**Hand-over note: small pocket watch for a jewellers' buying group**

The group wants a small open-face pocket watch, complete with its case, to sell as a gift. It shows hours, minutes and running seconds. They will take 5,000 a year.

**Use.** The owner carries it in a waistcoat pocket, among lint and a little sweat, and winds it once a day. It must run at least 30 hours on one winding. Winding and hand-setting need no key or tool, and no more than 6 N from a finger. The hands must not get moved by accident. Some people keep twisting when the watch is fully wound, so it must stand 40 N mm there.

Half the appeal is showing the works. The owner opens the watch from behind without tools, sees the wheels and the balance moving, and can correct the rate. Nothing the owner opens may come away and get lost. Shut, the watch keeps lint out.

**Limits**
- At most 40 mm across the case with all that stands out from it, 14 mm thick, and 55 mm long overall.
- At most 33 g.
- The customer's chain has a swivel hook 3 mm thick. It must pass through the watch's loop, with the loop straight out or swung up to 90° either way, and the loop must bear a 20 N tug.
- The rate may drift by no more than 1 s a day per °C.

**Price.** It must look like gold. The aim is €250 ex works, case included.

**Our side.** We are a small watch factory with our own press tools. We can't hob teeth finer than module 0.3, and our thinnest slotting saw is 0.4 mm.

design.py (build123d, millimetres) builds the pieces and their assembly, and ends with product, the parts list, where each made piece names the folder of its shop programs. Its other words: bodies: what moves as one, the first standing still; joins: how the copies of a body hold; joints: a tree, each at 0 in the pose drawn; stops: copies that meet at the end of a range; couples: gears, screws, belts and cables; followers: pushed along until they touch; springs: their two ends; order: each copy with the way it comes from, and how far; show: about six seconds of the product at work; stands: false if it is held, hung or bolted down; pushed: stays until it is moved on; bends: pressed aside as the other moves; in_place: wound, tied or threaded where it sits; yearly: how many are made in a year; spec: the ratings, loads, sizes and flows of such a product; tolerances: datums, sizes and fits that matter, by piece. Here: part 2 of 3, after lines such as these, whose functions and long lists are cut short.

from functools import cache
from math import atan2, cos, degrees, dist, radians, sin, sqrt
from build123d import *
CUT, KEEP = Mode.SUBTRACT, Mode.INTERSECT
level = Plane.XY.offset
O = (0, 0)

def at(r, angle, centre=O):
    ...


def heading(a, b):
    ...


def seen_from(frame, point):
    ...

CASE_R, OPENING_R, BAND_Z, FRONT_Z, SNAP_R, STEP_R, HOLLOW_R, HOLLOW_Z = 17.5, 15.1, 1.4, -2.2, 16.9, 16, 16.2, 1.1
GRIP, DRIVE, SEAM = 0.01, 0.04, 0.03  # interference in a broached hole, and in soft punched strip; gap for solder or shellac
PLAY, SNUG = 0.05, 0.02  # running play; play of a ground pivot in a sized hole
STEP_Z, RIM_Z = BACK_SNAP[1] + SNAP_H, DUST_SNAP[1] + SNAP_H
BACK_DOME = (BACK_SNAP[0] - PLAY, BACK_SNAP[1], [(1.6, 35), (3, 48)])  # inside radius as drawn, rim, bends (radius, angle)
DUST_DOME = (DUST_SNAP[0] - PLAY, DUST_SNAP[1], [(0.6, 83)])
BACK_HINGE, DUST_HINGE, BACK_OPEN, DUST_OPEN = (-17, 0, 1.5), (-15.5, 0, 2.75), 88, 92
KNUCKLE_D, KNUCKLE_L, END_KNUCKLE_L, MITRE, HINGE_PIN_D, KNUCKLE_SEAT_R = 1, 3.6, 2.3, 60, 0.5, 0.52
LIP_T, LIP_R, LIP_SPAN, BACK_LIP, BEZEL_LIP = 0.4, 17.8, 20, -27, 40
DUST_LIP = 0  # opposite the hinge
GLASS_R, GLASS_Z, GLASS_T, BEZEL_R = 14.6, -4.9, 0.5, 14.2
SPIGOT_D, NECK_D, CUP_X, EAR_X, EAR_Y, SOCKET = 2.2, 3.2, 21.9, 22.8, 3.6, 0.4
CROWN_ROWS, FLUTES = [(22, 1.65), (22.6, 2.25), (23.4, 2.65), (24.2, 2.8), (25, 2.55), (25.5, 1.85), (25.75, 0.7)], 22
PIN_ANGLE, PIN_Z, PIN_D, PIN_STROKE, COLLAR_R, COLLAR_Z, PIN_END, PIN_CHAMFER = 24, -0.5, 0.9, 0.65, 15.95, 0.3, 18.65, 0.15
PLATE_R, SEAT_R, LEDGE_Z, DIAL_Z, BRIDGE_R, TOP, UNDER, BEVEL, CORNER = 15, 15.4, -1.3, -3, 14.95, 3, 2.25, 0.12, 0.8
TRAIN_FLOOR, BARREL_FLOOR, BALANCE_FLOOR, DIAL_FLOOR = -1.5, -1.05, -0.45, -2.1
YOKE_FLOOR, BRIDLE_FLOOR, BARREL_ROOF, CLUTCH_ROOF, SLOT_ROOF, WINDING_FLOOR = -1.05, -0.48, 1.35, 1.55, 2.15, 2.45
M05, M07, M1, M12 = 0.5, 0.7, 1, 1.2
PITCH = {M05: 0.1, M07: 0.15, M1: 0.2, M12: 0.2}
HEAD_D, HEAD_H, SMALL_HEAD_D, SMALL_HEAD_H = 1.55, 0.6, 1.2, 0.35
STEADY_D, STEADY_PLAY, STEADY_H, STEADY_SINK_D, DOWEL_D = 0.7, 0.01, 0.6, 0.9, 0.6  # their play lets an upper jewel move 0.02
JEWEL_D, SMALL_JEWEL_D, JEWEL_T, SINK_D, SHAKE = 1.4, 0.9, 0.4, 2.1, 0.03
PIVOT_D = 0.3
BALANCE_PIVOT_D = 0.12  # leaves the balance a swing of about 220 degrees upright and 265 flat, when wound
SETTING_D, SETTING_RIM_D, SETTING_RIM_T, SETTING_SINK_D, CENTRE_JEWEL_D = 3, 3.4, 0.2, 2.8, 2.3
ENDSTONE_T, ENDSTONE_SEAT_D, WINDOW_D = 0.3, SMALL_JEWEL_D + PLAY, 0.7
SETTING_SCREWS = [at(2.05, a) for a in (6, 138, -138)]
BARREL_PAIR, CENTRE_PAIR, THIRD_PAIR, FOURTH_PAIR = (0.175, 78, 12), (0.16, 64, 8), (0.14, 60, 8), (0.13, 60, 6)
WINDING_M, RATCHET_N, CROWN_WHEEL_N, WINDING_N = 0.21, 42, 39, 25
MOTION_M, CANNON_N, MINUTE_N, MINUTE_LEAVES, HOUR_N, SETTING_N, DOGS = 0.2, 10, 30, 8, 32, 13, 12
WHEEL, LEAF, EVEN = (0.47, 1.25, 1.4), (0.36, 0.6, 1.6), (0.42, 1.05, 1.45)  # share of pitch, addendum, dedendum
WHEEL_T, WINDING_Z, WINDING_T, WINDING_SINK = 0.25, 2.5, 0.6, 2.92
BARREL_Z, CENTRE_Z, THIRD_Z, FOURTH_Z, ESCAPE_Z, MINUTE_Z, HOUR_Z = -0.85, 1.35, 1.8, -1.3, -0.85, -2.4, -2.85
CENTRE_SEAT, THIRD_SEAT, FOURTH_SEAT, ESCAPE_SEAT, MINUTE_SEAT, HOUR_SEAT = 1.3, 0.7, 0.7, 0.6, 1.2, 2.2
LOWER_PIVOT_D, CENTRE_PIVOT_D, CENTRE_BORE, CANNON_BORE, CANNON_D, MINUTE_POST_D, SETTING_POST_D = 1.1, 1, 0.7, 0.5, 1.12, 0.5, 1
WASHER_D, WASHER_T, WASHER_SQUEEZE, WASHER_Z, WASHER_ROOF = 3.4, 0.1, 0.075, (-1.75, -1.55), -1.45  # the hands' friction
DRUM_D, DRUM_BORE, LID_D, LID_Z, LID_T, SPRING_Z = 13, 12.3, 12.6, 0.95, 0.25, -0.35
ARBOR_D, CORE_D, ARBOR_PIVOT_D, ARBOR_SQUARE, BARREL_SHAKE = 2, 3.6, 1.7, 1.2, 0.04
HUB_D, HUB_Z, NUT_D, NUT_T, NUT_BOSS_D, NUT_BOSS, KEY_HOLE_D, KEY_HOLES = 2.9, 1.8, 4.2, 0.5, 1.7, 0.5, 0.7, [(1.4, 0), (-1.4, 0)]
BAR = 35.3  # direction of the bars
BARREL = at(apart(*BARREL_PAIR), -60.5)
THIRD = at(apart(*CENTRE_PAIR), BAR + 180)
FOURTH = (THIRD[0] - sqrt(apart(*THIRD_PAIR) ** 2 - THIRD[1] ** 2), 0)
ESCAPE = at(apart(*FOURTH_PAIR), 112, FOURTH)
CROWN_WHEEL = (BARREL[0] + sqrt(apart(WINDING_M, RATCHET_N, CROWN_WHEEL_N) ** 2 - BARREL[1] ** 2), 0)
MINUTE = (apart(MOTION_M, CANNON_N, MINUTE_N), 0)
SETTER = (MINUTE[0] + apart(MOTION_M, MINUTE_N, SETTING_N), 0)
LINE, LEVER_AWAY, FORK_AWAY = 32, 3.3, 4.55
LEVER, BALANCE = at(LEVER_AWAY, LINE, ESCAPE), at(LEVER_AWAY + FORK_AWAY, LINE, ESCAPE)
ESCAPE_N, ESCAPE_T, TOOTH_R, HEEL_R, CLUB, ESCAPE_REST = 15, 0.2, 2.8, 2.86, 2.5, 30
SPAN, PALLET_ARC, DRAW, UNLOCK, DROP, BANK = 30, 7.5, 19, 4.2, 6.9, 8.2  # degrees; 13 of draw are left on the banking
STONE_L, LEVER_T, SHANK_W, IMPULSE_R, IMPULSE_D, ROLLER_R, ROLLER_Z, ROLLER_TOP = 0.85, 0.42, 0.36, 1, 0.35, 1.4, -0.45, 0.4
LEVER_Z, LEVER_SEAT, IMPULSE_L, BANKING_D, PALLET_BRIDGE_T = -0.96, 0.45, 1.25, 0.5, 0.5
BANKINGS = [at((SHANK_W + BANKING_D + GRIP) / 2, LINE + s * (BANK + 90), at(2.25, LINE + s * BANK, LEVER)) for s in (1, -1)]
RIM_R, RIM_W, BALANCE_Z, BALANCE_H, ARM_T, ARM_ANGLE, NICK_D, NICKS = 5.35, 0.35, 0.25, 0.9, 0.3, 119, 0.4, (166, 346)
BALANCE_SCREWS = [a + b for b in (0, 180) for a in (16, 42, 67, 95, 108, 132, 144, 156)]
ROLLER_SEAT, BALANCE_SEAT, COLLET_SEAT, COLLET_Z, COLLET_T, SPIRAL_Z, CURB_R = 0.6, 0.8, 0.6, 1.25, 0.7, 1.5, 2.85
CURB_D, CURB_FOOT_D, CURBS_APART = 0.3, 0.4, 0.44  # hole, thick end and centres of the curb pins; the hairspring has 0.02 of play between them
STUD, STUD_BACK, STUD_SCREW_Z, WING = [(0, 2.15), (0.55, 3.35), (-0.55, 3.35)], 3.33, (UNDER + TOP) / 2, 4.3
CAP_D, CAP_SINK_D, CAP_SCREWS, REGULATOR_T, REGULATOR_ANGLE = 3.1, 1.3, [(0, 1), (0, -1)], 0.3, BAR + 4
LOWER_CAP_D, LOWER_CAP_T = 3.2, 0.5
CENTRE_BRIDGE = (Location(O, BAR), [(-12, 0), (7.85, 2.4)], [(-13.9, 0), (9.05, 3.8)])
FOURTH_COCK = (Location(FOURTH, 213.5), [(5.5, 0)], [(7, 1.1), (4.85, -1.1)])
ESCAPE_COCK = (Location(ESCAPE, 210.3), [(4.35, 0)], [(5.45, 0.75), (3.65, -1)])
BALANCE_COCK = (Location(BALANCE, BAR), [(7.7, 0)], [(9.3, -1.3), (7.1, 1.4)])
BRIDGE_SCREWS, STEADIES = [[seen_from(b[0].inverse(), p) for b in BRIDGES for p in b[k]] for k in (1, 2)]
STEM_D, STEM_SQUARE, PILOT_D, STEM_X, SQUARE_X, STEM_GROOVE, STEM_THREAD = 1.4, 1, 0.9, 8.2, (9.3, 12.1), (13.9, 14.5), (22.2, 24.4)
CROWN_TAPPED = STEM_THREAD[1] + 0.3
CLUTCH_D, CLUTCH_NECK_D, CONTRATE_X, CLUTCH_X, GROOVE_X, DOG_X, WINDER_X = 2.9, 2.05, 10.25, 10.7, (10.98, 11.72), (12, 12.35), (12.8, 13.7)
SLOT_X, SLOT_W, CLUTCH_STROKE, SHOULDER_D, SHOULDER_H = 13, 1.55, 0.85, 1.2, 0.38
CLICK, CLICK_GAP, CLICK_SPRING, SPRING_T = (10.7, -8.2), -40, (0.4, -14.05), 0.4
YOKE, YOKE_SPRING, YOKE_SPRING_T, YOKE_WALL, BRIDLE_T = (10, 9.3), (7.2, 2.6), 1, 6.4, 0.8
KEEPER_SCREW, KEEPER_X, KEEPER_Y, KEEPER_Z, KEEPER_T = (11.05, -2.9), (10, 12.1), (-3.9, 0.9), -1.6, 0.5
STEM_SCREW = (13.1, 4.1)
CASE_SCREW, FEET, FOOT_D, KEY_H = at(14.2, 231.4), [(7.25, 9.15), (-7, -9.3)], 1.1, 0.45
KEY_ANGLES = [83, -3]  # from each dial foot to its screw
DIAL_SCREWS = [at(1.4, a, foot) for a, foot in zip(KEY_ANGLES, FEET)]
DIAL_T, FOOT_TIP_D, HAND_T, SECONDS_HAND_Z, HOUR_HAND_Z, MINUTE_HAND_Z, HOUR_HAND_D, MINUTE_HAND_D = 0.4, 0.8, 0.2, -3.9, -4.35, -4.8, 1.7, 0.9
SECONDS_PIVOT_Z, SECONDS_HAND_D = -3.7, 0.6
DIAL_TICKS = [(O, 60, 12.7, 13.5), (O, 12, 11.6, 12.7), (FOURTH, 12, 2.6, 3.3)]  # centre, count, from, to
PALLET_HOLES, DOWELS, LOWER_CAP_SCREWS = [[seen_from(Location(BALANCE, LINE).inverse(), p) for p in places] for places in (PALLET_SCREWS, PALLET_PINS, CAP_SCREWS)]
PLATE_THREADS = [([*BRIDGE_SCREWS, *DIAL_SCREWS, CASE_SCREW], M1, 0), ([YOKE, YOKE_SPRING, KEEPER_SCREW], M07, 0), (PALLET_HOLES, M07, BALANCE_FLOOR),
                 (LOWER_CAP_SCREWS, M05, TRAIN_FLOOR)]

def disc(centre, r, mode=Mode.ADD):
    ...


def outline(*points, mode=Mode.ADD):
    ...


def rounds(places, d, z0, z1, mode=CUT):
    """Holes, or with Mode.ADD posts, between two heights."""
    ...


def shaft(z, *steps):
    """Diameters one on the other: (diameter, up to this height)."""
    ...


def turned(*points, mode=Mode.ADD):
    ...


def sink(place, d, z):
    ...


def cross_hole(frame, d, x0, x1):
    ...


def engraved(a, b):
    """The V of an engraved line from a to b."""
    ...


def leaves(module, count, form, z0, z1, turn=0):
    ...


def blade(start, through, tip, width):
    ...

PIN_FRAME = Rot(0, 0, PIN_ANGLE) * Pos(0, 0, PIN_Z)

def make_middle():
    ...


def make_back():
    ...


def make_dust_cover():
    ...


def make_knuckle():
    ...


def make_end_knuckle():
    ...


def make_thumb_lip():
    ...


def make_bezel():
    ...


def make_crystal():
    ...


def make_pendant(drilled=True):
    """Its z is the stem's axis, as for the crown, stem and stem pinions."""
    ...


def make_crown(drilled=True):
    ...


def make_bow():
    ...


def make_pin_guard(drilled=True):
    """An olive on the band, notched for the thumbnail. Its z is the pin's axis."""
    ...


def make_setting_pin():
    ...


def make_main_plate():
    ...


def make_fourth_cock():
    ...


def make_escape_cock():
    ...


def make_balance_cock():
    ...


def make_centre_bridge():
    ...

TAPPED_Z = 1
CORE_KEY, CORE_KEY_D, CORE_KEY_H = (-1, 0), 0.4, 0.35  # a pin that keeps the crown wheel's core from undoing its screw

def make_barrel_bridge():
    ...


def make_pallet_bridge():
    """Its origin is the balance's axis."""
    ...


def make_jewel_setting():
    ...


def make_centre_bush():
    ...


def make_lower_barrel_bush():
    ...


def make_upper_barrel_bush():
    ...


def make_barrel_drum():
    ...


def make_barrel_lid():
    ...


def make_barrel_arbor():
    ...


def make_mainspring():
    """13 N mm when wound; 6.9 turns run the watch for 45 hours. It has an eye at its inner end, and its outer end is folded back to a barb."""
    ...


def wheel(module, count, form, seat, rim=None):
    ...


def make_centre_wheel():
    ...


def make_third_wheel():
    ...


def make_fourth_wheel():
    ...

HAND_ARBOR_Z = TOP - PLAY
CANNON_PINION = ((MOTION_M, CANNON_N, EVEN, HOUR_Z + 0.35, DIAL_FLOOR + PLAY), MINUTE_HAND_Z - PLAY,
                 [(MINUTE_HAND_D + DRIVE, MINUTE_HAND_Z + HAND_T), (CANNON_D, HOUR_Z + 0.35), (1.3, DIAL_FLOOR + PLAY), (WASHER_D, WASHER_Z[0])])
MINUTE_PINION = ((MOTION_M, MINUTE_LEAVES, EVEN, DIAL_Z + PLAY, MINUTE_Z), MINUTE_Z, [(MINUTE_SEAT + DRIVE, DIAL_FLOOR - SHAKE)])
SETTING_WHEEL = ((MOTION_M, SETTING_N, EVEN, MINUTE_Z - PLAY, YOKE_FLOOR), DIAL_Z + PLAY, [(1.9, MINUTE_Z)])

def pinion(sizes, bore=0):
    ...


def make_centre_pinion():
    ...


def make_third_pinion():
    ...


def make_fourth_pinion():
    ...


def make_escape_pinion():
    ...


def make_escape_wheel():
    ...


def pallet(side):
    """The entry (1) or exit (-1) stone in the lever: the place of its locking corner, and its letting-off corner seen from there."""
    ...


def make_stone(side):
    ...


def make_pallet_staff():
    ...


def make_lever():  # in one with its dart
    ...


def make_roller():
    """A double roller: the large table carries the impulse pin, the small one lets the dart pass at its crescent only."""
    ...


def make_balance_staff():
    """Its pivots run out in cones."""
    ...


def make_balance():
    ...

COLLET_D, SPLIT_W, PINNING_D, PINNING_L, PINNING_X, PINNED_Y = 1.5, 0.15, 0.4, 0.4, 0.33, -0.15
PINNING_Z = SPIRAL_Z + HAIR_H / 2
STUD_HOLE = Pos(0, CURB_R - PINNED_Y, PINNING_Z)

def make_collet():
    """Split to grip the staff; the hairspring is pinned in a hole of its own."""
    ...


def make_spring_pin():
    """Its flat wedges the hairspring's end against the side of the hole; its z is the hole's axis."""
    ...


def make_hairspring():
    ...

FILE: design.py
def make_stud(drilled=True):
    with BuildPart() as p:
        with BuildSketch(level(TOP)):
            outline(*STUD)
            Rectangle(2, 2 * STUD_BACK, mode=KEEP)  # its screw presses it into the hole's point
        extrude(amount=SPIRAL_Z - 0.2 - TOP)
        with BuildSketch():  # clear of the coils
            outline((-1, 2), (1, 2), (1, 2.6), (-1, 2.6))
        extrude(amount=UNDER, mode=CUT)
        if drilled:
            cross_hole(STUD_HOLE, PINNING_D, -1, 1)
    return p.part


CURBS = [(-CURB_R - s * CURBS_APART / 2, 0) for s in (1, -1)]

REGULATOR_BORE = CAP_D - DRIVE  # the split ring is sprung over the endstone plate


def make_regulator(bore=REGULATOR_BORE):
    with BuildPart() as p:
        with BuildSketch():
            Circle(2.05)
            outline((1.8, 0.6), (2.5, 0.26), (6.55, 0.07), (6.55, -0.07), (2.5, -0.26), (1.8, -0.6))
            outline((-1.8, 0.45), (-3.55, 0.45), (-3.55, -0.45), (-1.8, -0.45))
            Circle(bore / 2, mode=CUT)
            with Locations(at(1.8, 212)):
                Rectangle(1, 0.25, rotation=212, mode=CUT)
        extrude(amount=REGULATOR_T)
        rounds(CURBS, CURB_D, 0, 1)
    return p.part


def make_curb_pin():
    """Tapered; driven in from below, where it takes the shape of its hole."""
    with BuildPart() as p:
        turned((0, SPIRAL_Z - PLAY), (CURB_FOOT_D / 2, SPIRAL_Z - PLAY), ((CURB_D + GRIP) / 2, TOP), (0, TOP))
        shaft(TOP, (CURB_D + GRIP, TOP + REGULATOR_T))
    return p.part


def endstone_seat():
    """The stone lies on a shoulder, which takes the staff's thrust."""
    rounds([O], ENDSTONE_SEAT_D, 0, ENDSTONE_T)
    Hole(WINDOW_D / 2)


CAP_PROFILE = [(CAP_D / 2 - PLAY, 0), (CAP_D / 2, 0.1), (CAP_D / 2, REGULATOR_T), (1.75, REGULATOR_T), (1.75, 0.65), (1.6, 0.8)]


def make_endstone_plate():
    with BuildPart() as p:
        turned((0, 0), *CAP_PROFILE, (0, CAP_PROFILE[-1][1]))
        endstone_seat()
        sink(O, CAP_SINK_D, CAP_PROFILE[-1][1])
        rounds(CAP_SCREWS, M05, 0, 1)
    return p.part


def make_lower_endstone_plate():
    with BuildPart() as p:
        shaft(0, (LOWER_CAP_D, LOWER_CAP_T))
        endstone_seat()
        rounds(CAP_SCREWS, M05 + 2 * PLAY, 0, 1)
    return p.part


# ---- Winding and setting

def meshed(a, a_teeth, a_turn, b, b_teeth):
    """The turn at which wheel b's teeth stand between wheel a's."""
    line = heading(a, b)
    return line + 180 + (180 - (a_turn - line) * a_teeth) / b_teeth


RATCHET_TURN = CLICK_GAP + 180 / RATCHET_N
CROWN_WHEEL_TURN = meshed(BARREL, RATCHET_N, RATCHET_TURN, CROWN_WHEEL, CROWN_WHEEL_N)
CROWN_CORE_D, CORE_TOP, CROWN_HEAD_D, CROWN_HEAD_H = 4, 3.3, 2.5, 0.45


def winding_wheel(count, sink_r):
    top = WINDING_Z + WINDING_T
    with BuildPart() as p:
        leaves(WINDING_M, count, EVEN, WINDING_Z, top)
        turned((0, WINDING_SINK), (sink_r, WINDING_SINK), (sink_r, top - 0.12), (3.45, top), (0, top), mode=CUT)
    return p.part


def make_ratchet_wheel(square=ARBOR_SQUARE + PLAY):
    with BuildPart() as p:
        add(winding_wheel(RATCHET_N, 2.75))
        shaft(HUB_Z, (HUB_D, WINDING_Z))
        rounds([O], NUT_BOSS_D + 0.3, WINDING_SINK - NUT_BOSS - 0.1, TOP)
        Box(square, square, 10, mode=CUT)
    return p.part


def make_crown_wheel():
    with BuildPart() as p:
        add(winding_wheel(CROWN_WHEEL_N, 2.95))
        Hole(CROWN_CORE_D / 2 + PLAY, 5)
    return p.part


CORE_STEPS = [(CROWN_CORE_D, WINDING_SINK + SHAKE), (5, CORE_TOP)]


def make_crown_wheel_core():
    with BuildPart() as p:
        shaft(WINDING_FLOOR, *CORE_STEPS)
        with Locations((0, 0, CORE_TOP)):
            CounterBoreHole((M1 + PLAY) / 2, CROWN_HEAD_D / 2 + PLAY, CROWN_HEAD_H)
        rounds([CORE_KEY], CORE_KEY_D + PLAY, WINDING_FLOOR, CORE_TOP)
    return p.part


def make_ratchet_nut():
    with BuildPart() as p:
        shaft(-NUT_BOSS, (NUT_BOSS_D, 0), (NUT_D, NUT_T))
        Hole(M1 / 2)
        rounds(KEY_HOLES, KEY_HOLE_D, 0, 1)
    return p.part


def eye(z, top):
    """The hole and recess for a shoulder screw whose shoulder stands at z."""
    rounds([O], SHOULDER_D + 2 * PLAY, -5, 5)
    rounds([O], 1.8, z, top)


def make_click():
    beak = [seen_from(Location(CLICK), at(r, CLICK_GAP + a, BARREL)) for r, a in [(4.76, 4.5), (4.2, 0.3), (4.2, -1.8), (4.85, -1.8)]]
    with BuildPart() as p:
        with BuildSketch(level(WINDING_Z)):
            with BuildLine():
                ThreePointArc((-1.15, 0.1), (-1.75, -0.95), beak[0])
                Polyline(*beak, (-2.8, -2.2), (-1, -1.95), (-0.8, -1.4), (0.2, -1.1), (-1.15, 0.1))
            make_face()
            Circle(1.2)
        extrude(amount=WINDING_T)
        eye(WINDING_FLOOR + SHOULDER_H - SHAKE, 4)
    return p.part


def make_click_spring():
    """Drawn 0.35 into the click, which it presses."""
    with BuildPart() as p:
        with BuildSketch():
            Circle(0.8)
            outline(at(0.8, 117), (-2.1, -0.55), (-2.1, -0.8), (0.7, -0.8), (1.4, -0.6), (0.6, 0))
            add(blade((1, -0.62), (5.9, 0.85), (9.2, 4.13), 0.2))
            disc(seen_from(Location(CLICK_SPRING), O), BRIDGE_R, KEEP)
        extrude(amount=SPRING_T)
        Hole((M07 + PLAY) / 2)
    return p.part


STEM_STEPS = [(PILOT_D, SQUARE_X[0]), (STEM_D, STEM_GROOVE[0]), (0.9, STEM_GROOVE[1]), (STEM_D, CROWN_ROWS[0][0]), (M12, STEM_THREAD[1])]

def make_stem():
    with BuildPart() as p:
        shaft(STEM_X, *STEM_STEPS)
        with BuildSketch(level(SQUARE_X[0])):
            Circle(1)
            Rectangle(STEM_SQUARE, STEM_SQUARE, mode=CUT)
        extrude(amount=SQUARE_X[1] - SQUARE_X[0], mode=CUT)
    return p.part


def dogs(root, tip, steep, slope):
    """Saw teeth on an end face: they drive one way and slip the other."""
    sections = [Face(Wire.make_polygon([(*at(r, steep), root), (*at(r, slope), root), (*at(r, steep), tip)])) for r in (0.85, 1.43)]
    tooth = Solid.make_loft([s.outer_wire() for s in sections], ruled=True)
    with PolarLocations(0, DOGS):
        add(tooth)

def make_winding_pinion():
    with BuildPart() as p:
        shaft(DOG_X[1], (4.2, WINDER_X[0]))
        leaves(WINDING_M, WINDING_N, LEAF, *WINDER_X, turn=180 + (180 - CROWN_WHEEL_TURN * CROWN_WHEEL_N) / WINDING_N)
        dogs(*DOG_X[::-1], -1, -27)
        Hole(STEM_D / 2 + PLAY, 30)
    return p.part


def make_sliding_pinion(square=STEM_SQUARE + PLAY):
    with BuildPart() as p:
        shaft(CLUTCH_X, (CLUTCH_D, GROOVE_X[0]), (CLUTCH_NECK_D, GROOVE_X[1]), (CLUTCH_D, DOG_X[0]))
        dogs(*DOG_X, 0, 26)
        with BuildSketch(Plane.YZ.offset(0.95), mode=Mode.PRIVATE) as tooth:
            outline((-0.15, CLUTCH_X), (-0.06, CONTRATE_X), (0.06, CONTRATE_X), (0.15, CLUTCH_X))
        with PolarLocations(0, DOGS, 180 / DOGS):
            add(Solid.extrude(tooth.face().moved(Plane.YZ.offset(0.95).location), (0.48, 0, 0)))
        Box(square, square, 30, mode=CUT)
    return p.part


YOKE_Z, YOKE_T = YOKE_FLOOR - 0.5, 0.45


def make_yoke():
    x = GROOVE_X[1] - 0.22
    tab = [at(s * 0.4, PIN_ANGLE + 90, at(r, PIN_ANGLE)) for r, s in [(14.5, -1), (PLATE_R, -1), (PLATE_R, 1), (14.5, 1)]]
    with BuildPart() as p:
        with BuildSketch(level(YOKE_Z)):
            Circle(1.15)
            with Locations((-YOKE[0], -YOKE[1])):
                finger = [(x - 0.35, 1.4), (x - 0.23, 0.9), (x - 0.21, 0), (x - 0.14, -0.7), (x + 0.14, -0.7), (x + 0.21, 0), (x + 0.18, 0.9), (x + 0.33, 1.4)]
                outline((9.7, 8.8), (10.7, 6), *finger, (12, 5), *tab[:3], (10.6, 9.8))
        extrude(amount=YOKE_T)
        with BuildSketch(level(YOKE_Z)):  # the setting pin pushes on this tab
            with Locations((-YOKE[0], -YOKE[1])):
                outline(*tab)
        extrude(amount=1.4)
        eye(YOKE_FLOOR - SHOULDER_H + SHAKE, -3)
    return p.part


def make_yoke_spring():
    """A hairpin, drawn 0.5 into the yoke; its heel stands on the pocket's wall. It holds the pin out with 1.6 N, lets the clutch
    move at 2.5 N and gives 5 N at full stroke, with 1300 MPa."""
    heel = YOKE_WALL + SNUG - YOKE_SPRING[0]
    with BuildPart() as p:
        with BuildSketch():
            with BuildLine():
                leg = Line(O, (0, 4.05))
                bend = JernArc(leg @ 1, leg % 1, 1.1, -157)
                PolarLine(bend @ 1, 5.4, direction=bend % 1)
                offset(amount=0.14)
            make_face()
            Circle(-heel)
            outline((heel, 0), (heel, -1.4), (heel + 0.4, -1.4), at(-heel, -40))
        extrude(amount=YOKE_SPRING_T)
        Hole((M07 + PLAY) / 2)
    return p.part


def make_yoke_keeper():
    """Lies over the yoke's finger, and keeps it in the sliding pinion's groove."""
    with BuildPart() as p:
        with BuildSketch():
            with Locations((sum(KEEPER_X) / 2, sum(KEEPER_Y) / 2)):
                RectangleRounded(KEEPER_X[1] - KEEPER_X[0], KEEPER_Y[1] - KEEPER_Y[0], CORNER - PLAY)
        extrude(amount=KEEPER_T)
        rounds([KEEPER_SCREW], M07 + 2 * PLAY, 0, 1)
    return p.part


def make_bridle(drilled=True):  # keeps the stem in
    x0, x1 = STEM_GROOVE[0] + 0.04 - STEM_SCREW[0], STEM_GROOVE[1] - 0.04 - STEM_SCREW[0]
    with BuildPart() as p:
        with BuildSketch():
            Circle(0.87)
            outline((0, -0.6), (x0, -1.1), (x0, -5.4), (x1, -5.4), (x1, -0.6), (0.6, 0.55))
        extrude(amount=BRIDLE_T)
        if drilled:
            Hole(M07 / 2)
    return p.part


# ---- Motion work, dial and hands

HAND_ARBOR_STEPS = [(CANNON_BORE + GRIP, WASHER_Z[0]), (CENTRE_BORE - 0.08, HAND_ARBOR_Z), (0.9, HAND_ARBOR_Z + 0.3)]


def make_hand_arbor():
    """Free in the hollow centre pinion, which is squeezed between its head and the friction washer."""
    with BuildPart() as p:
        shaft(DIAL_Z, *HAND_ARBOR_STEPS)
    return p.part


def make_friction_washer():
    """Drawn free. With the cannon pinion home on the arbor's shoulder it gives 4 N, and the hands slip at 0.5 N mm."""
    r, bow = WASHER_D / 2, WASHER_Z[1] - WASHER_Z[0] + WASHER_SQUEEZE - WASHER_T
    with BuildPart() as p:
        with BuildSketch(Plane.XZ):
            add(blade((-r, WASHER_T / 2), (0, bow + WASHER_T / 2), (r, WASHER_T / 2), WASHER_T))
        extrude(amount=WASHER_D, both=True)
        rounds([O], WASHER_D, -1, 1, KEEP)
        rounds([O], CENTRE_BORE + PLAY, -1, 1)
    return p.part


def make_cannon_pinion():
    return pinion(CANNON_PINION, CANNON_BORE)


def make_minute_pinion():
    return pinion(MINUTE_PINION, MINUTE_POST_D + 2 * PLAY)


def make_setting_wheel():
    return pinion(SETTING_WHEEL, SETTING_POST_D + 2 * PLAY)


def make_minute_wheel():
    return wheel(MOTION_M, MINUTE_N, EVEN, MINUTE_SEAT)


def make_hour_wheel():
    return wheel(MOTION_M, HOUR_N, EVEN, HOUR_SEAT)


HAND_COLLAR = 0.3
PIPE_STEPS = [(HOUR_HAND_D + 1.5 * DRIVE, HOUR_HAND_Z + HAND_T + HAND_COLLAR), (1.9, DIAL_Z + PLAY), (HOUR_SEAT - SEAM, HOUR_Z + 0.32)]


def make_hour_pipe():
    with BuildPart() as p:
        shaft(HOUR_HAND_Z, *PIPE_STEPS)
        Hole((CANNON_D + SHAKE) / 2, 5)
    return p.part


def make_dial():
    with BuildPart() as p:
        shaft(-DIAL_T, (2 * PLATE_R, 0))
        for places, d in [([O], 2.05), ([FOURTH], 1.2), (FEET, FOOT_TIP_D + PLAY)]:
            rounds(places, d, -1, 0)
        for centre, count, r0, r1 in DIAL_TICKS:
            with Locations((*centre, -DIAL_T)), PolarLocations(0, count):
                add(Rot(180, 0, 0) * engraved((r0, 0), (r1, 0)), mode=CUT)
    return p.part


KEY_LIFT = PITCH[M1] / 2  # a dial screw locks as it is backed out half a turn, and draws the foot up
FOOT_STEPS = [(FOOT_TIP_D, DIAL_Z), (FOOT_D, -PLAY), (0.65, KEY_H + KEY_LIFT), (FOOT_D, 0.9)]


def make_dial_foot():
    with BuildPart() as p:
        shaft(DIAL_Z - DIAL_T, *FOOT_STEPS)
    return p.part


def hand(length, hole, spade, collar=0):
    with BuildPart() as p:
        with BuildSketch():
            Circle(hole / 2 + 0.35 + collar)
            outline((0, 0.2), (0, -0.2), (length, -0.13), (length, 0.13))
            with Locations((0.72 * length, 0)):
                Ellipse(0.13 * length, spade)
        extrude(amount=HAND_T)
        if collar:
            shaft(HAND_T, (hole + HAND_T, HAND_T + collar))
        Hole(hole / 2)
    return p.part


def make_hour_hand():
    return hand(8.8, HOUR_HAND_D, 0.65, HAND_COLLAR)


def make_minute_hand():
    return hand(12.6, MINUTE_HAND_D, 0.3)


def make_seconds_hand():
    return hand(3.1, SECONDS_HAND_D, 0.2)


SECONDS_PIPE_STEPS = [(SECONDS_HAND_D + DRIVE, SECONDS_HAND_Z + HAND_T), (0.8, DIAL_Z)]


def make_seconds_pipe():
    """Reaches through the dial, and holds the hand 0.2 clear of the enamel."""
    with BuildPart() as p:
        shaft(SECONDS_HAND_Z, *SECONDS_PIPE_STEPS)
        Hole((PIVOT_D - GRIP) / 2, 5)
    return p.part


# ---- Screws, jewels and pins

def screw(d, length, head_d, head_h, shoulder=0, slot=None, point=0):
    """The thread hangs below z = 0; the head is slotted along x."""
    with BuildPart() as p:
        shaft(-length, (d, 0), *[(SHOULDER_D, shoulder)] * (shoulder > 0), (head_d, shoulder + head_h))
        chamfer(p.edges().sort_by(Axis.Z)[-1], 0.05)
        if point:
            chamfer(p.edges().sort_by(Axis.Z)[0], point)
        with Locations((0, 0, shoulder + head_h)):
            Box(head_d + 1, slot or min(0.25, head_d / 6), min(head_h, 0.5), mode=CUT)
    return p.part


CASE_KEY, DIAL_KEY, SHOULDER_SCREW = (M1, 1.5, 2.3, KEY_H), (M1, 1.5, 2, KEY_H), (M07, 0.9, 1.7, 0.47, SHOULDER_H)
CASE_FLAT, DIAL_FLAT = 0.75, 0.8
SAWN_SLOT = 0.4  # the thinnest saw


def key_screw(sizes, flat):
    """Its head is cut away on -y, and locks with half a turn."""
    with BuildPart() as p:
        add(screw(*sizes, slot=SAWN_SLOT))
        split(bisect_by=Plane.XZ.offset(flat), keep=Keep.BOTTOM)
    return p.part


def make_case_screw():
    return key_screw(CASE_KEY, CASE_FLAT)


def make_dial_screw():
    return key_screw(DIAL_KEY, DIAL_FLAT)


def make_shoulder_screw():
    return screw(*SHOULDER_SCREW, SAWN_SLOT)


def jewel(d, bore, thick=JEWEL_T):
    with BuildPart() as p:
        shaft(0, (d, thick))
        chamfer(p.edges().sort_by(Axis.Z)[-1], 0.04)  # lead-in
        Hole(bore / 2)
        sink(O, bore + 0.3, thick)  # oil cup
    return p.part


def pin(d, length):
    with BuildPart() as p:
        shaft(0, (d, length))
    return p.part


# Bought screws: thread, length, head diameter, head height
SCREWS = {"Bridge screw": (M1, 3.4, HEAD_D, HEAD_H - PLAY), "Small screw": (M07, 1.2, SMALL_HEAD_D, SMALL_HEAD_H),
          "Stem screw": (M07, 3.9, SMALL_HEAD_D, SMALL_HEAD_H), "Crown wheel screw": (M1, 1.4, CROWN_HEAD_D, CROWN_HEAD_H),
          "Setting screw": (M05, 0.75, 0.95, 0.2), "Endstone screw": (M05, 1.55, 0.9, 0.2), "Balance screw": (M05, 0.6, 0.65, 0.55),
          "Stud screw": (M05, 1.2, 0.7, 0.45), "Lower endstone screw": (M05, 1, 0.9, 0.2), "Yoke screw": (M07, 1.7, SMALL_HEAD_D, SMALL_HEAD_H)}
BALANCE_SCREW_POINT = 0.23


POSE = Pos(0, 0, 17.5) * Rot(82.5, 0, 0) * Rot(0, 0, 9.5)
FLIP, ALONG_STEM = Rot(180, 0, 0), Rot(0, 90, 0)


def place(xy=O, z=0, turn=0):
    return POSE * Location((*xy, z), turn)


def opened(hinge, angle):
    return POSE * Pos(hinge) * Rot(0, -angle, 0) * Pos(hinge).inverse()


def turn_near(a, b, count, angle):
    """A wheel's turn near this angle at which one of its teeth points from a to b."""
    return heading(a, b) + 360 / count * round((angle - heading(a, b)) * count / 360)


def facing(a, b, count):
    """A pinion's turn at which a gap faces from b to a."""
    return heading(b, a) + 180 / count


if __name__ == "__main__":
    screws = {name: screw(*sizes, point=BALANCE_SCREW_POINT * (name == "Balance screw")) for name, sizes in SCREWS.items()}
    knuckle, end_knuckle, lip, foot = make_knuckle(), make_end_knuckle(), make_thumb_lip(), make_dial_foot()
    dial_screw, shoulder_screw = make_dial_screw(), make_shoulder_screw()
    train_jewel, small_jewel = jewel(JEWEL_D, PIVOT_D + SHAKE), jewel(SMALL_JEWEL_D, PIVOT_D + SHAKE)
    balance_jewel = jewel(SMALL_JEWEL_D, BALANCE_PIVOT_D + SHAKE)
    endstone, curb_pin, spring_pin = pin(SMALL_JEWEL_D, ENDSTONE_T), make_curb_pin(), make_spring_pin()
    steady_pin = pin(DOWEL_D - STEADY_PLAY, PALLET_BRIDGE_T + STEADY_H)
    # Hinge and banking pins are tapered, driven until tight and cut off; drawn straight
    hinge_pin, banking_pin = pin(HINGE_PIN_D + GRIP, 8), pin(BANKING_D + GRIP, 1.55)
    back, dust, stem = opened(BACK_HINGE, BACK_OPEN), opened(DUST_HINGE, DUST_OPEN), POSE * ALONG_STEM
    SLOTS = [80, -5, 25, 10, 70, 35, 150, -12]
    assembly = Compound(children=[
        POSE * make_main_plate(),  # Main plate-1
        POSE * make_middle(),  # Middle-1
        back * make_back(),  # Back-1
        dust * make_dust_cover(),  # Dust cover-1
        *[c * Pos(h) * Rot(90, 0, 0) * knuckle for c, h in [(back, BACK_HINGE), (dust, DUST_HINGE)]],  # Knuckle
        *[POSE * Pos(h) * Rot(-90 * s, 0, 0) * Pos(0, 0, KNUCKLE_L / 2 + PLAY) * end_knuckle for h in (BACK_HINGE, DUST_HINGE) for s in (1, -1)],  # End knuckle
        *[POSE * Pos(h) * Rot(90, 0, 0) * Pos(0, 0, -4) * hinge_pin for h in (BACK_HINGE, DUST_HINGE)],  # Hinge pin
        back * Location((0, 0, BAND_Z + PLAY), BACK_LIP) * lip,  # Thumb lip-1
        place(O, -BAND_Z - PLAY - LIP_T, BEZEL_LIP) * lip,  # Thumb lip-2
        dust * Location((0, 0, RIM_Z - LIP_T), DUST_LIP) * Pos(DUST_DOME[0] - BACK_DOME[0], 0) * lip,  # Thumb lip-3
        POSE * make_bezel(),  # Bezel-1
        place(O, GLASS_Z) * make_crystal(),  # Crystal-1
        stem * make_pendant(),  # Pendant-1
        stem * make_crown(),  # Crown-1
        place((EAR_X, 0)) * make_bow(),  # Bow-1
        POSE * PIN_FRAME * ALONG_STEM * make_pin_guard(),  # Pin guard-1
        POSE * PIN_FRAME * ALONG_STEM * make_setting_pin(),  # Setting pin-1
        place(CASE_SCREW, 0, heading(O, CASE_SCREW) - 90) * make_case_screw(),  # Case screw-1
        POSE * make_barrel_bridge(),  # Barrel bridge-1
        POSE * CENTRE_BRIDGE[0] * make_centre_bridge(),  # Centre bridge-1
        POSE * FOURTH_COCK[0] * make_fourth_cock(),  # Fourth cock-1
        POSE * ESCAPE_COCK[0] * make_escape_cock(),  # Escape cock-1
        POSE * BALANCE_COCK[0] * make_balance_cock(),  # Balance cock-1
        place(BALANCE, BALANCE_FLOOR, LINE) * make_pallet_bridge(),  # Pallet bridge-1
        *[place(p, BALANCE_FLOOR + PALLET_BRIDGE_T) * FLIP * steady_pin for p in DOWELS],  # Steady pin
        *[place(p, TOP - HEAD_H, a) * screws["Bridge screw"] for p, a in zip(BRIDGE_SCREWS, SLOTS)],  # Bridge screw
        *[place(p, BALANCE_FLOOR + PALLET_BRIDGE_T, -5) * screws["Small screw"] for p in PALLET_HOLES],  # Small screw
        place(CLICK_SPRING, WINDING_FLOOR + SPRING_T, 115) * screws["Small screw"],  # Small screw-3
        *[place(p, z) * FLIP * screws["Yoke screw"] for p, z in [(YOKE_SPRING, YOKE_FLOOR - YOKE_SPRING_T), (KEEPER_SCREW, KEEPER_Z - KEEPER_T)]],  # Yoke screw
        *[place(p, TRAIN_FLOOR) * FLIP * train_jewel for p in (THIRD, FOURTH, ESCAPE)],  # Train jewel
        *[place(p, UNDER) * train_jewel for p in (THIRD, FOURTH, ESCAPE)],  # Train jewel
        place(LEVER, TRAIN_FLOOR) * FLIP * train_jewel,  # Train jewel-7
        place(LEVER, BALANCE_FLOOR) * small_jewel,  # Small jewel-1
        *[seat * balance_jewel for seat in (place(BALANCE, DIAL_FLOOR + JEWEL_T) * FLIP, place(BALANCE, TOP - JEWEL_T))],  # Balance jewel
        *[place(BALANCE, z) * endstone for z in (DIAL_FLOOR - ENDSTONE_T, TOP)],  # Endstone
        place(BALANCE, DIAL_FLOOR, LINE) * FLIP * make_lower_endstone_plate(),  # Lower endstone plate-1
        *[place(p, DIAL_FLOOR - LOWER_CAP_T) * FLIP * screws["Lower endstone screw"] for p in LOWER_CAP_SCREWS],  # Lower endstone screw
        POSE * make_jewel_setting(),  # Jewel setting-1
        POSE * make_centre_bush(),  # Centre bush-1
        place(BARREL) * make_lower_barrel_bush(),  # Lower barrel bush-1

        place(BARREL) * make_upper_barrel_bush(),  # Upper barrel bush-1
        place(O, UNDER) * jewel(CENTRE_JEWEL_D, CENTRE_PIVOT_D + 0.04, 0.5),  # Centre jewel-1
        *[place(O, TOP, BAR) * Pos(p) * Rot(0, 0, a) * screws["Setting screw"] for p, a in zip(SETTING_SCREWS, (25, 10, 75))],  # Setting screw
        place(BARREL, 0, RATCHET_TURN) * make_barrel_drum(),  # Barrel drum-1
        place(BARREL, LID_Z) * make_barrel_lid(),  # Barrel lid-1

        place(BARREL, 0, RATCHET_TURN) * make_barrel_arbor(),  # Barrel arbor-1
        place(BARREL, 0, RATCHET_TURN) * make_mainspring(),  # Mainspring-1
        place(O, 0, meshed(BARREL, BARREL_PAIR[1], RATCHET_TURN, O, BARREL_PAIR[2])) * make_centre_pinion(),  # Centre pinion-1
        place(O, CENTRE_Z, turn_near(O, THIRD, CENTRE_PAIR[1], 55)) * make_centre_wheel(),  # Centre wheel-1
        place(THIRD, 0, facing(O, THIRD, CENTRE_PAIR[2])) * make_third_pinion(),  # Third pinion-1
        place(THIRD, THIRD_Z, turn_near(THIRD, FOURTH, THIRD_PAIR[1], 62)) * make_third_wheel(),  # Third wheel-1
        place(FOURTH, 0, facing(THIRD, FOURTH, THIRD_PAIR[2])) * make_fourth_pinion(),  # Fourth pinion-1
        place(FOURTH, FOURTH_Z, turn_near(FOURTH, ESCAPE, FOURTH_PAIR[1], 66)) * make_fourth_wheel(),  # Fourth wheel-1
        place(ESCAPE, 0, facing(FOURTH, ESCAPE, FOURTH_PAIR[2])) * make_escape_pinion(),  # Escape pinion-1
        place(ESCAPE, ESCAPE_Z, LINE + ESCAPE_REST) * make_escape_wheel(),  # Escape wheel-1
        place(LEVER, 0, LINE) * make_lever(),  # Lever-1
        place(LEVER) * make_pallet_staff(),  # Pallet staff-1
        place(LEVER, LEVER_Z, LINE) * pallet(1)[0] * make_stone(1),  # Entry stone-1
        place(LEVER, LEVER_Z, LINE) * pallet(-1)[0] * make_stone(-1),  # Exit stone-1
        *[place(p, DIAL_FLOOR) * banking_pin for p in BANKINGS],  # Banking pin
        place(BALANCE) * make_balance_staff(),  # Balance staff-1
        place(BALANCE, 0, LINE) * make_roller(),  # Roller-1
        place(at(-IMPULSE_R, LINE, BALANCE), ROLLER_TOP - IMPULSE_L) * pin(IMPULSE_D, IMPULSE_L),  # Impulse pin-1
        place(BALANCE, 0, ARM_ANGLE) * make_balance(),  # Balance-1
        *[place(BALANCE, BALANCE_Z + BALANCE_H / 2, ARM_ANGLE + a) * Pos(RIM_R, 0) * ALONG_STEM * screws["Balance screw"] for a in BALANCE_SCREWS],  # Balance screw
        place(BALANCE, 0, BAR + 90) * make_collet(),  # Collet-1
        place(BALANCE, PINNING_Z, BAR + 90) * Pos(PINNING_X, 0) * ALONG_STEM * spring_pin,  # Spring pin-1
        place(BALANCE, SPIRAL_Z, BAR + 90) * make_hairspring(),  # Hairspring-1
        place(BALANCE, 0, BAR) * make_stud(),  # Stud-1
        place(BALANCE, 0, BAR) * STUD_HOLE * Pos(-PINNING_L / 2, 0) * ALONG_STEM * spring_pin,  # Spring pin-2
        place(BALANCE, STUD_SCREW_Z, BAR + 90) * Pos(STUD_BACK + SCREWS["Stud screw"][1], 0) * ALONG_STEM * screws["Stud screw"],  # Stud screw-1
        place(BALANCE, TOP, REGULATOR_ANGLE) * make_regulator(),  # Regulator-1
        *[place(BALANCE, 0, REGULATOR_ANGLE) * Pos(p) * curb_pin for p in CURBS],  # Curb pin
        place(BALANCE, TOP, BAR) * make_endstone_plate(),  # Endstone plate-1
        *[place(BALANCE, UNDER, BAR) * Pos(p) * FLIP * screws["Endstone screw"] for p in CAP_SCREWS],  # Endstone screw
        place(BARREL, 0, RATCHET_TURN) * make_ratchet_wheel(),  # Ratchet wheel-1
        place(BARREL, WINDING_SINK, 100) * make_ratchet_nut(),  # Ratchet nut-1
        place(CROWN_WHEEL, 0, CROWN_WHEEL_TURN) * make_crown_wheel(),  # Crown wheel-1
        place(CROWN_WHEEL) * make_crown_wheel_core(),  # Crown wheel core-1
        place(CROWN_WHEEL, CORE_TOP - CROWN_HEAD_H, 22) * screws["Crown wheel screw"],  # Crown wheel screw-1
        place(CLICK) * make_click(),  # Click-1
        place(CLICK_SPRING, WINDING_FLOOR) * make_click_spring(),  # Click spring-1
        place(CLICK, WINDING_FLOOR, 140) * shoulder_screw,  # Shoulder screw-1
        place(YOKE, YOKE_FLOOR) * FLIP * shoulder_screw,  # Shoulder screw-2
        stem * make_stem(),  # Stem-1
        stem * make_winding_pinion(),  # Winding pinion-1
        stem * make_sliding_pinion(),  # Sliding pinion-1
        place(YOKE) * make_yoke(),  # Yoke-1
        place(YOKE_SPRING, YOKE_FLOOR - YOKE_SPRING_T) * make_yoke_spring(),  # Yoke spring-1
        place(O, KEEPER_Z - KEEPER_T) * make_yoke_keeper(),  # Yoke keeper-1
        place(STEM_SCREW, BRIDLE_FLOOR - BRIDLE_T) * make_bridle(),  # Bridle-1
        place(STEM_SCREW, TOP - SMALL_HEAD_H, 30) * screws["Stem screw"],  # Stem screw-1
        POSE * make_hand_arbor(),  # Hand arbor-1
        place(O, WASHER_Z[0]) * make_friction_washer(),  # Friction washer-1
        place(O, 0, facing(MINUTE, O, CANNON_N)) * make_cannon_pinion(),  # Cannon pinion-1
        place(MINUTE, MINUTE_Z) * make_minute_wheel(),  # Minute wheel-1
        place(MINUTE, 0, facing(O, MINUTE, MINUTE_LEAVES)) * make_minute_pinion(),  # Minute pinion-1
        place(SETTER) * make_setting_wheel(),  # Setting wheel-1
        place(O, HOUR_Z) * make_hour_wheel(),  # Hour wheel-1
        POSE * make_hour_pipe(),  # Hour pipe-1
        place(O, DIAL_Z) * make_dial(),  # Dial-1
        *[place(p) * foot for p in FEET],  # Dial foot
        *[place(p, KEY_LIFT, a + 90) * dial_screw for p, a in zip(DIAL_SCREWS, KEY_ANGLES)],  # Dial screw
        place(O, HOUR_HAND_Z, -55) * make_hour_hand(),  # Hour hand-1
        place(O, MINUTE_HAND_Z, 60) * make_minute_hand(),  # Minute hand-1
        place(FOURTH, SECONDS_HAND_Z) * make_seconds_hand(),  # Seconds hand-1
        place(FOURTH) * make_seconds_pipe(),  # Seconds pipe-1
    ])


def point(x, y, z=0):
    return [round(v, 4) for v in (POSE * Pos(x, y, z)).position]


def way(x, y, z=0):
    return [round(v, 6) for v in (POSE * Pos(x, y, z)).position - POSE.position]


UP, DOWN, OUT, ACROSS, PIN_WAY = way(0, 0, 1), way(0, 0, -1), way(1, 0), way(0, 1), way(*at(-1, PIN_ANGLE))


def copies(name, *numbers):
    return [f"{name}-{n}" for n in numbers]


def one(*names):
    return [n if n[-1].isdigit() else n + "-1" for n in names]


def hinge(name, xyz, axis=UP, on="frame", **more):
    return {"name": name, "type": "hinge", "on": on, "moves": name, "at": point(*xyz), "axis": axis, **more}


def gears(follows, drive, ratio, *between):
    return {"follows": follows, "drive": drive, "ratio": ratio, "between": one(*between)}


def put(side, *names, travel=8, **more):
    return {"put": [n if n[0] == "@" else one(n)[0] for n in names], "from": side, "travel": travel, **more}


def group(name, first, *steps):
    return {"group": name, "steps": [{"put": one(first)}, *steps]}


def half_turn(xy, axis=UP):
    return {"at": point(*xy), "axis": axis, "angle": 180}


def thread(d, z0, z1, male=True, xy=O):
    return {"male": male, "d": d, "pitch": PITCH[d], "from": [*xy, z0], "to": [*xy, z1]}


def made(material, finish, *names, **more):
    return {n: {"folder": n.lower().replace(" ", "_"), "material": material, "finish": finish, **more} for n in names}


def bought(what, material, finish, **more):
    return {"bought": what, "material": material, "finish": finish, **more}


GOLD, GILT, STEEL, RUBY = "#e6bb8c gold", "#d9cd8a gold", "steel", "#6e2a3a ruby"
pieces = {
    **made("brass C360", GOLD, "Middle", "Bezel"),
    **made("brass C260", GOLD, "Back", "Dust cover", "Knuckle", "End knuckle", "Thumb lip", "Bow"),
    **made("stainless steel 316", GOLD, "Pendant", "Crown", "Pin guard"),  # too small to cast in brass
    **made("aluminium 6061", GILT, "Main plate", "Barrel bridge", "Centre bridge", "Fourth cock", "Escape cock", "Balance cock"),  # anodised gold
    **made("brass C360", GILT, "Jewel setting", "Barrel drum", "Barrel lid", "Hour pipe", "Seconds pipe", "Collet"),
    **made("brass C360", "brass", "Centre bush", "Lower barrel bush", "Upper barrel bush"),
    **made("brass C260", GILT, "Pallet bridge", "Centre wheel", "Third wheel", "Fourth wheel", "Minute wheel", "Hour wheel"),
    **made("stainless steel 420", STEEL, "Centre pinion", "Third pinion", "Fourth pinion", "Escape pinion", "Cannon pinion", "Minute pinion",
           "Setting wheel", "Lever", "Stud", "Ratchet wheel", "Crown wheel", "Click", "Winding pinion", "Sliding pinion", "Yoke"),
    **made("tool steel O1", STEEL, "Balance staff", "Pallet staff"),
    **made("free-cutting steel 11SMnPb30", STEEL, "Crown wheel core", "Endstone plate", "Lower endstone plate", "Ratchet nut", "Roller"),
    **made("stainless steel 304", STEEL, "Setting pin"),
    **made("nickel silver", STEEL, "Balance"),
    **made("steel C45", STEEL, "Bridle", "Yoke keeper"),
    **made("bolt steel 23MnB4", STEEL, "Stem", "Barrel arbor", "Hand arbor", "Case screw", "Dial screw", "Shoulder screw"),
    **made("spring steel", STEEL, "Escape wheel", "Regulator"),
    **made("spring steel", STEEL, "Click spring", "Yoke spring", flexible=True),
    **made("steel DC01", "blackened steel", "Hour hand", "Minute hand", "Seconds hand"),
    **made("copper", "white paint", "Dial"),
    **made("copper", "copper", "Dial foot"),
    **{name: bought(f"slotted watch screw M{d}x{length}", *(["brass"] * 2 if "Balance" in name else ["steel"] * 2), threads=[thread(d, 0, -length)])
       for name, (d, length, *_) in SCREWS.items()},
    **{name: bought("ruby " + what, "ruby", RUBY) for name, what in [
        ("Train jewel", "friction hole jewel 1.4 x 0.33"), ("Small jewel", "friction hole jewel 0.9 x 0.33"),
        ("Centre jewel", "friction hole jewel 2.3 x 1.04"), ("Balance jewel", "friction hole jewel 0.9 x 0.15"), ("Endstone", "cap jewel 0.9"),
        ("Entry stone", "entry pallet stone"), ("Exit stone", "exit pallet stone"), ("Impulse pin", "roller jewel 0.35")]},
    **{name: bought("brass taper pin " + size, "brass", GILT) for name, size in [
        ("Banking pin", "0.5 x 1.55"), ("Curb pin", "0.4 x 1.9"), ("Spring pin", "0.4 with a flat, for a hairspring")]},
    "Steady pin": bought("steel dowel pin 0.6 x 1.1, undersize", "steel", STEEL),
    "Hinge pin": bought("steel taper pin 0.5 x 8", "spring steel", STEEL),
    "Friction washer": bought("bowed spring washer 0.75 x 3.4 x 0.1", "spring steel", STEEL, flexible=True),
    "Mainspring": bought("watch mainspring 1.2 x 0.16 x 325, with eye and barb", "spring steel", "blackened steel", flexible=True),
    "Hairspring": bought("self-compensating flat hairspring 0.03 x 0.215, 0.6 s a day and K, for 18,000 beats an hour", "Nivarox", "blackened steel", flexible=True),
    "Crystal": bought("domed watch glass 29.2", "glass", "clear"),
}
for name, threads in {
    "Stem": [thread(M12, *STEM_THREAD)], "Crown": [thread(M12, CROWN_ROWS[0][0], CROWN_TAPPED, False)],
    "Barrel arbor": [thread(M1, WINDING_SINK - NUT_BOSS, WINDING_SINK + NUT_T)], "Ratchet nut": [thread(M1, -NUT_BOSS, NUT_T, False)],
    "Case screw": [thread(M1, 0, -CASE_KEY[1])], "Dial screw": [thread(M1, 0, -DIAL_KEY[1])], "Shoulder screw": [thread(M07, 0, -SHOULDER_SCREW[1])],
    "Main plate": [thread(d, top, top - 1.5 * d, False, xy) for places, d, top in PLATE_THREADS for xy in places],
    "Barrel bridge": [thread(d, WINDING_FLOOR, TAPPED_Z, False, xy) for xy, d in [(CLICK, M07), (CLICK_SPRING, M07), (CROWN_WHEEL, M1)]],
}.items():
    pieces[name]["threads"] = threads

BROACHED, MILLED = [-0.004, 0.004], [-0.009, 0.005]  # bands of a sized hole
TRUE_PLACE = 0.02  # zone of the jewel holes and steady pins, which are cut in one set-up


def band_at(r, z, size=BROACHED, places=(O,), **more):
    return [{"at": [x, y - r, z], "size": size, **more} for x, y in places]


def cock_bands(fixing, hole):
    pin_band = band_at((STEADY_D - STEADY_PLAY) / 2, -STEADY_H / 2, places=fixing[2][:1], position=TRUE_PLACE)
    return band_at(hole / 2, UNDER + 0.2, position=TRUE_PLACE) + pin_band


product = {
    "name": "Pocket watch",
    "yearly": 5000,
    "pieces": pieces,
    "bodies": {
        "frame": one("Main plate"),
        "balance": one("Balance staff", "Balance", "Roller", "Impulse pin", "Collet", "Spring pin") + copies("Balance screw", *range(1, 17)),
        "lever": one("Lever", "Pallet staff", "Entry stone", "Exit stone"),
        "escape": one("Escape pinion", "Escape wheel"),
        "fourth": one("Fourth pinion", "Fourth wheel", "Seconds pipe", "Seconds hand"),
        "third": one("Third pinion", "Third wheel"),
        "centre": one("Centre pinion", "Centre wheel"),
        "hands": one("Hand arbor", "Friction washer", "Cannon pinion", "Minute hand"),
        "barrel": one("Barrel drum", "Barrel lid"),
        "minute": one("Minute pinion", "Minute wheel"),
        "hour": one("Hour pipe", "Hour wheel", "Hour hand"),
        "setting wheel": one("Setting wheel"),
        "crown": one("Stem", "Crown"),
        "clutch": one("Sliding pinion"),
        "winding pinion": one("Winding pinion"),
        "crown wheel": one("Crown wheel"),
        "ratchet": one("Barrel arbor", "Ratchet wheel", "Ratchet nut"),
        "click": one("Click"),
        "yoke": one("Yoke"),
        "setting pin": one("Setting pin"),
        "regulator": one("Regulator", "Curb pin-1", "Curb pin-2"),
        "bow": one("Bow"),
        "back": one("Back", "Knuckle-1", "Thumb lip-1"),
        "dust cover": one("Dust cover", "Knuckle-2", "Thumb lip-3"),
    },

    "joins": [[*one(a, b), how] for how, pairs in {
        # Case parts are soldered with a fine flame, which leaves the snaps hard, and then gilt. The hour wheel is soldered on its pipe
        "solder": [("Pendant", "Middle"), ("Pin guard", "Middle"), ("Knuckle-1", "Back"), ("Knuckle-2", "Dust cover"), ("Thumb lip-1", "Back"),
                   ("Thumb lip-2", "Bezel"), ("Thumb lip-3", "Dust cover"), ("Dial foot-1", "Dial"), ("Dial foot-2", "Dial"), ("Hour wheel", "Hour pipe"),
                   *[(k, "Middle") for k in copies("End knuckle", 1, 2, 3, 4)]],
        "glue": [("Entry stone", "Lever"), ("Exit stone", "Lever"), ("Impulse pin", "Roller"),  # shellac, warmed to set the locking
                 ("Endstone-1", "Lower endstone plate"), ("Endstone-2", "Endstone plate"),  # shellac
                 ("Crystal", "Bezel"), ("Crown", "Stem")],  # glass cement; thread lock
        "press": [*[(f"{n} wheel", f"{n} pinion") for n in ("Centre", "Third", "Fourth", "Escape", "Minute")],
                  ("Barrel lid", "Barrel drum"), *[(n, "Balance staff") for n in ("Balance", "Roller", "Collet")],
                  ("Cannon pinion", "Hand arbor"), ("Minute hand", "Cannon pinion"), ("Hour hand", "Hour pipe"),
                  ("Lever", "Pallet staff"), ("Spring pin-1", "Collet"), ("Spring pin-2", "Stud"), ("Seconds hand", "Seconds pipe"),
                  ("Seconds pipe", "Fourth pinion"), ("Jewel setting", "Centre bridge"), ("Bezel", "Middle"),
                  *zip(copies("Hinge pin", 1, 1, 2, 2), copies("End knuckle", 1, 2, 3, 4)),
                  *[(f"{a}-{n}", b) for a, b in [("Banking pin", "Main plate"), ("Steady pin", "Pallet bridge"), ("Curb pin", "Regulator")] for n in (1, 2)],
                  # Jewels are pressed in against a micrometer stop, which sets the end shake
                  *[(j, "Main plate") for j in copies("Train jewel", 1, 2, 3, 7) + one("Balance jewel")],
                  ("Train jewel-4", "Centre bridge"), ("Train jewel-5", "Fourth cock"), ("Train jewel-6", "Escape cock"),
                  ("Small jewel", "Pallet bridge"), ("Balance jewel-2", "Balance cock"), ("Centre jewel", "Jewel setting"),
                  ("Centre bush", "Main plate"), ("Lower barrel bush", "Main plate"), ("Upper barrel bush", "Barrel bridge")],
    }.items() for a, b in pairs],

    "joints": [
        hinge("balance", BALANCE, range=[-270, 270], holds_by="load"),
        hinge("lever", LEVER, range=[-BANK, BANK]),
        *[hinge(name, xy) for name, xy in [("escape", ESCAPE), ("fourth", FOURTH), ("third", THIRD), ("centre", O), ("barrel", BARREL), ("minute", MINUTE),
                                           ("hour", O), ("setting wheel", SETTER), ("crown wheel", CROWN_WHEEL), ("ratchet", BARREL)]],
        hinge("hands", O, on="centre", holds_by=one("Friction washer", "Centre pinion")),
        hinge("crown", (CASE_R, 0), way(-1, 0)),
        hinge("winding pinion", (SLOT_X, 0), way(-1, 0)),
        {"name": "clutch", "type": "slide", "on": "crown", "moves": "clutch", "at": point(CLUTCH_X, 0), "axis": way(-1, 0), "range": [0, CLUTCH_STROKE]},
        {"name": "setting pin", "type": "slide", "on": "frame", "moves": "setting pin", "at": point(*at(CASE_R, PIN_ANGLE), PIN_Z), "axis": PIN_WAY,
         "range": [0, PIN_STROKE]},
        hinge("yoke", (*YOKE, YOKE_Z), DOWN, range=[0, 7.1]),
        hinge("click", (*CLICK, WINDING_Z), range=[0, 12]),
        hinge("regulator", (*BALANCE, TOP), range=[-72, 122], holds_by=one("Regulator", "Endstone plate")),
        hinge("bow", (EAR_X, 0), ACROSS, range=[-154, 139], holds_by=one("Bow", "Pendant")),
        # Open, a cover swings freely; shut, it is held by the snap of its rim
        hinge("dust cover", DUST_HINGE, ACROSS, range=[-1.3, DUST_OPEN], holds_by="hand"),
        hinge("back", BACK_HINGE, ACROSS, range=[-48, BACK_OPEN], after={"dust cover": DUST_OPEN}, holds_by="hand"),
    ],
    "stops": [{"joint": joint, "at": end, "between": one(a, b)} for joint, end, a, b in [
        ("lever", BANK, "Lever", "Banking pin-1"), ("lever", -BANK, "Lever", "Banking pin-2"), ("setting pin", 0, "Setting pin", "Middle"),
        ("setting pin", PIN_STROKE, "Setting pin", "Barrel bridge"), ("dust cover", DUST_OPEN, "Dust cover", "Middle"), ("back", BACK_OPEN, "Back", "Middle")]],
    "couples": [
        gears("fourth", "escape", -FOURTH_PAIR[2] / FOURTH_PAIR[1], "Fourth wheel", "Escape pinion"),
        gears("third", "fourth", -THIRD_PAIR[2] / THIRD_PAIR[1], "Third wheel", "Fourth pinion"),
        gears("centre", "third", -CENTRE_PAIR[2] / CENTRE_PAIR[1], "Centre wheel", "Third pinion"),
        gears("barrel", "centre", -BARREL_PAIR[2] / BARREL_PAIR[1], "Barrel drum", "Centre pinion"),
        # The minute wheel follows the hands both when the centre wheel carries them round and when they are set. With the pin
        # pressed, the crown leaves the winding pinion and turns the setting wheel. Each couple has one drive here
        gears("minute", "hands", -CANNON_N / MINUTE_N, "Minute wheel", "Cannon pinion"),
        gears("hour", "minute", -MINUTE_LEAVES / HOUR_N, "Hour wheel", "Minute pinion"),
        gears("setting wheel", "minute", -MINUTE_N / SETTING_N, "Setting wheel", "Minute wheel"),
        # The dogs drive one way only, and slip when the crown is turned back
        gears("winding pinion", "crown", 1, "Winding pinion", "Sliding pinion"),
        gears("crown wheel", "winding pinion", WINDING_N / CROWN_WHEEL_N, "Crown wheel", "Winding pinion"),
        gears("ratchet", "crown wheel", -CROWN_WHEEL_N / RATCHET_N, "Ratchet wheel", "Crown wheel"),
    ],
    "followers": [
        {"joint": "lever", "between": one("Lever", "Impulse pin"), "pushed": True},
        {"joint": "escape", "between": one("Escape wheel", "Entry stone", "Exit stone"), "toward": -1, "runs_on": 360 / ESCAPE_N},
        {"joint": "click", "between": one("Click", "Ratchet wheel"), "toward": -1},
        {"joint": "yoke", "between": one("Yoke", "Setting pin"), "toward": -1},
        {"joint": "clutch", "between": one("Sliding pinion", "Yoke"), "pushed": True},
    ],
    "bends": [one("Click spring", "Click"), one("Yoke spring", "Yoke")],
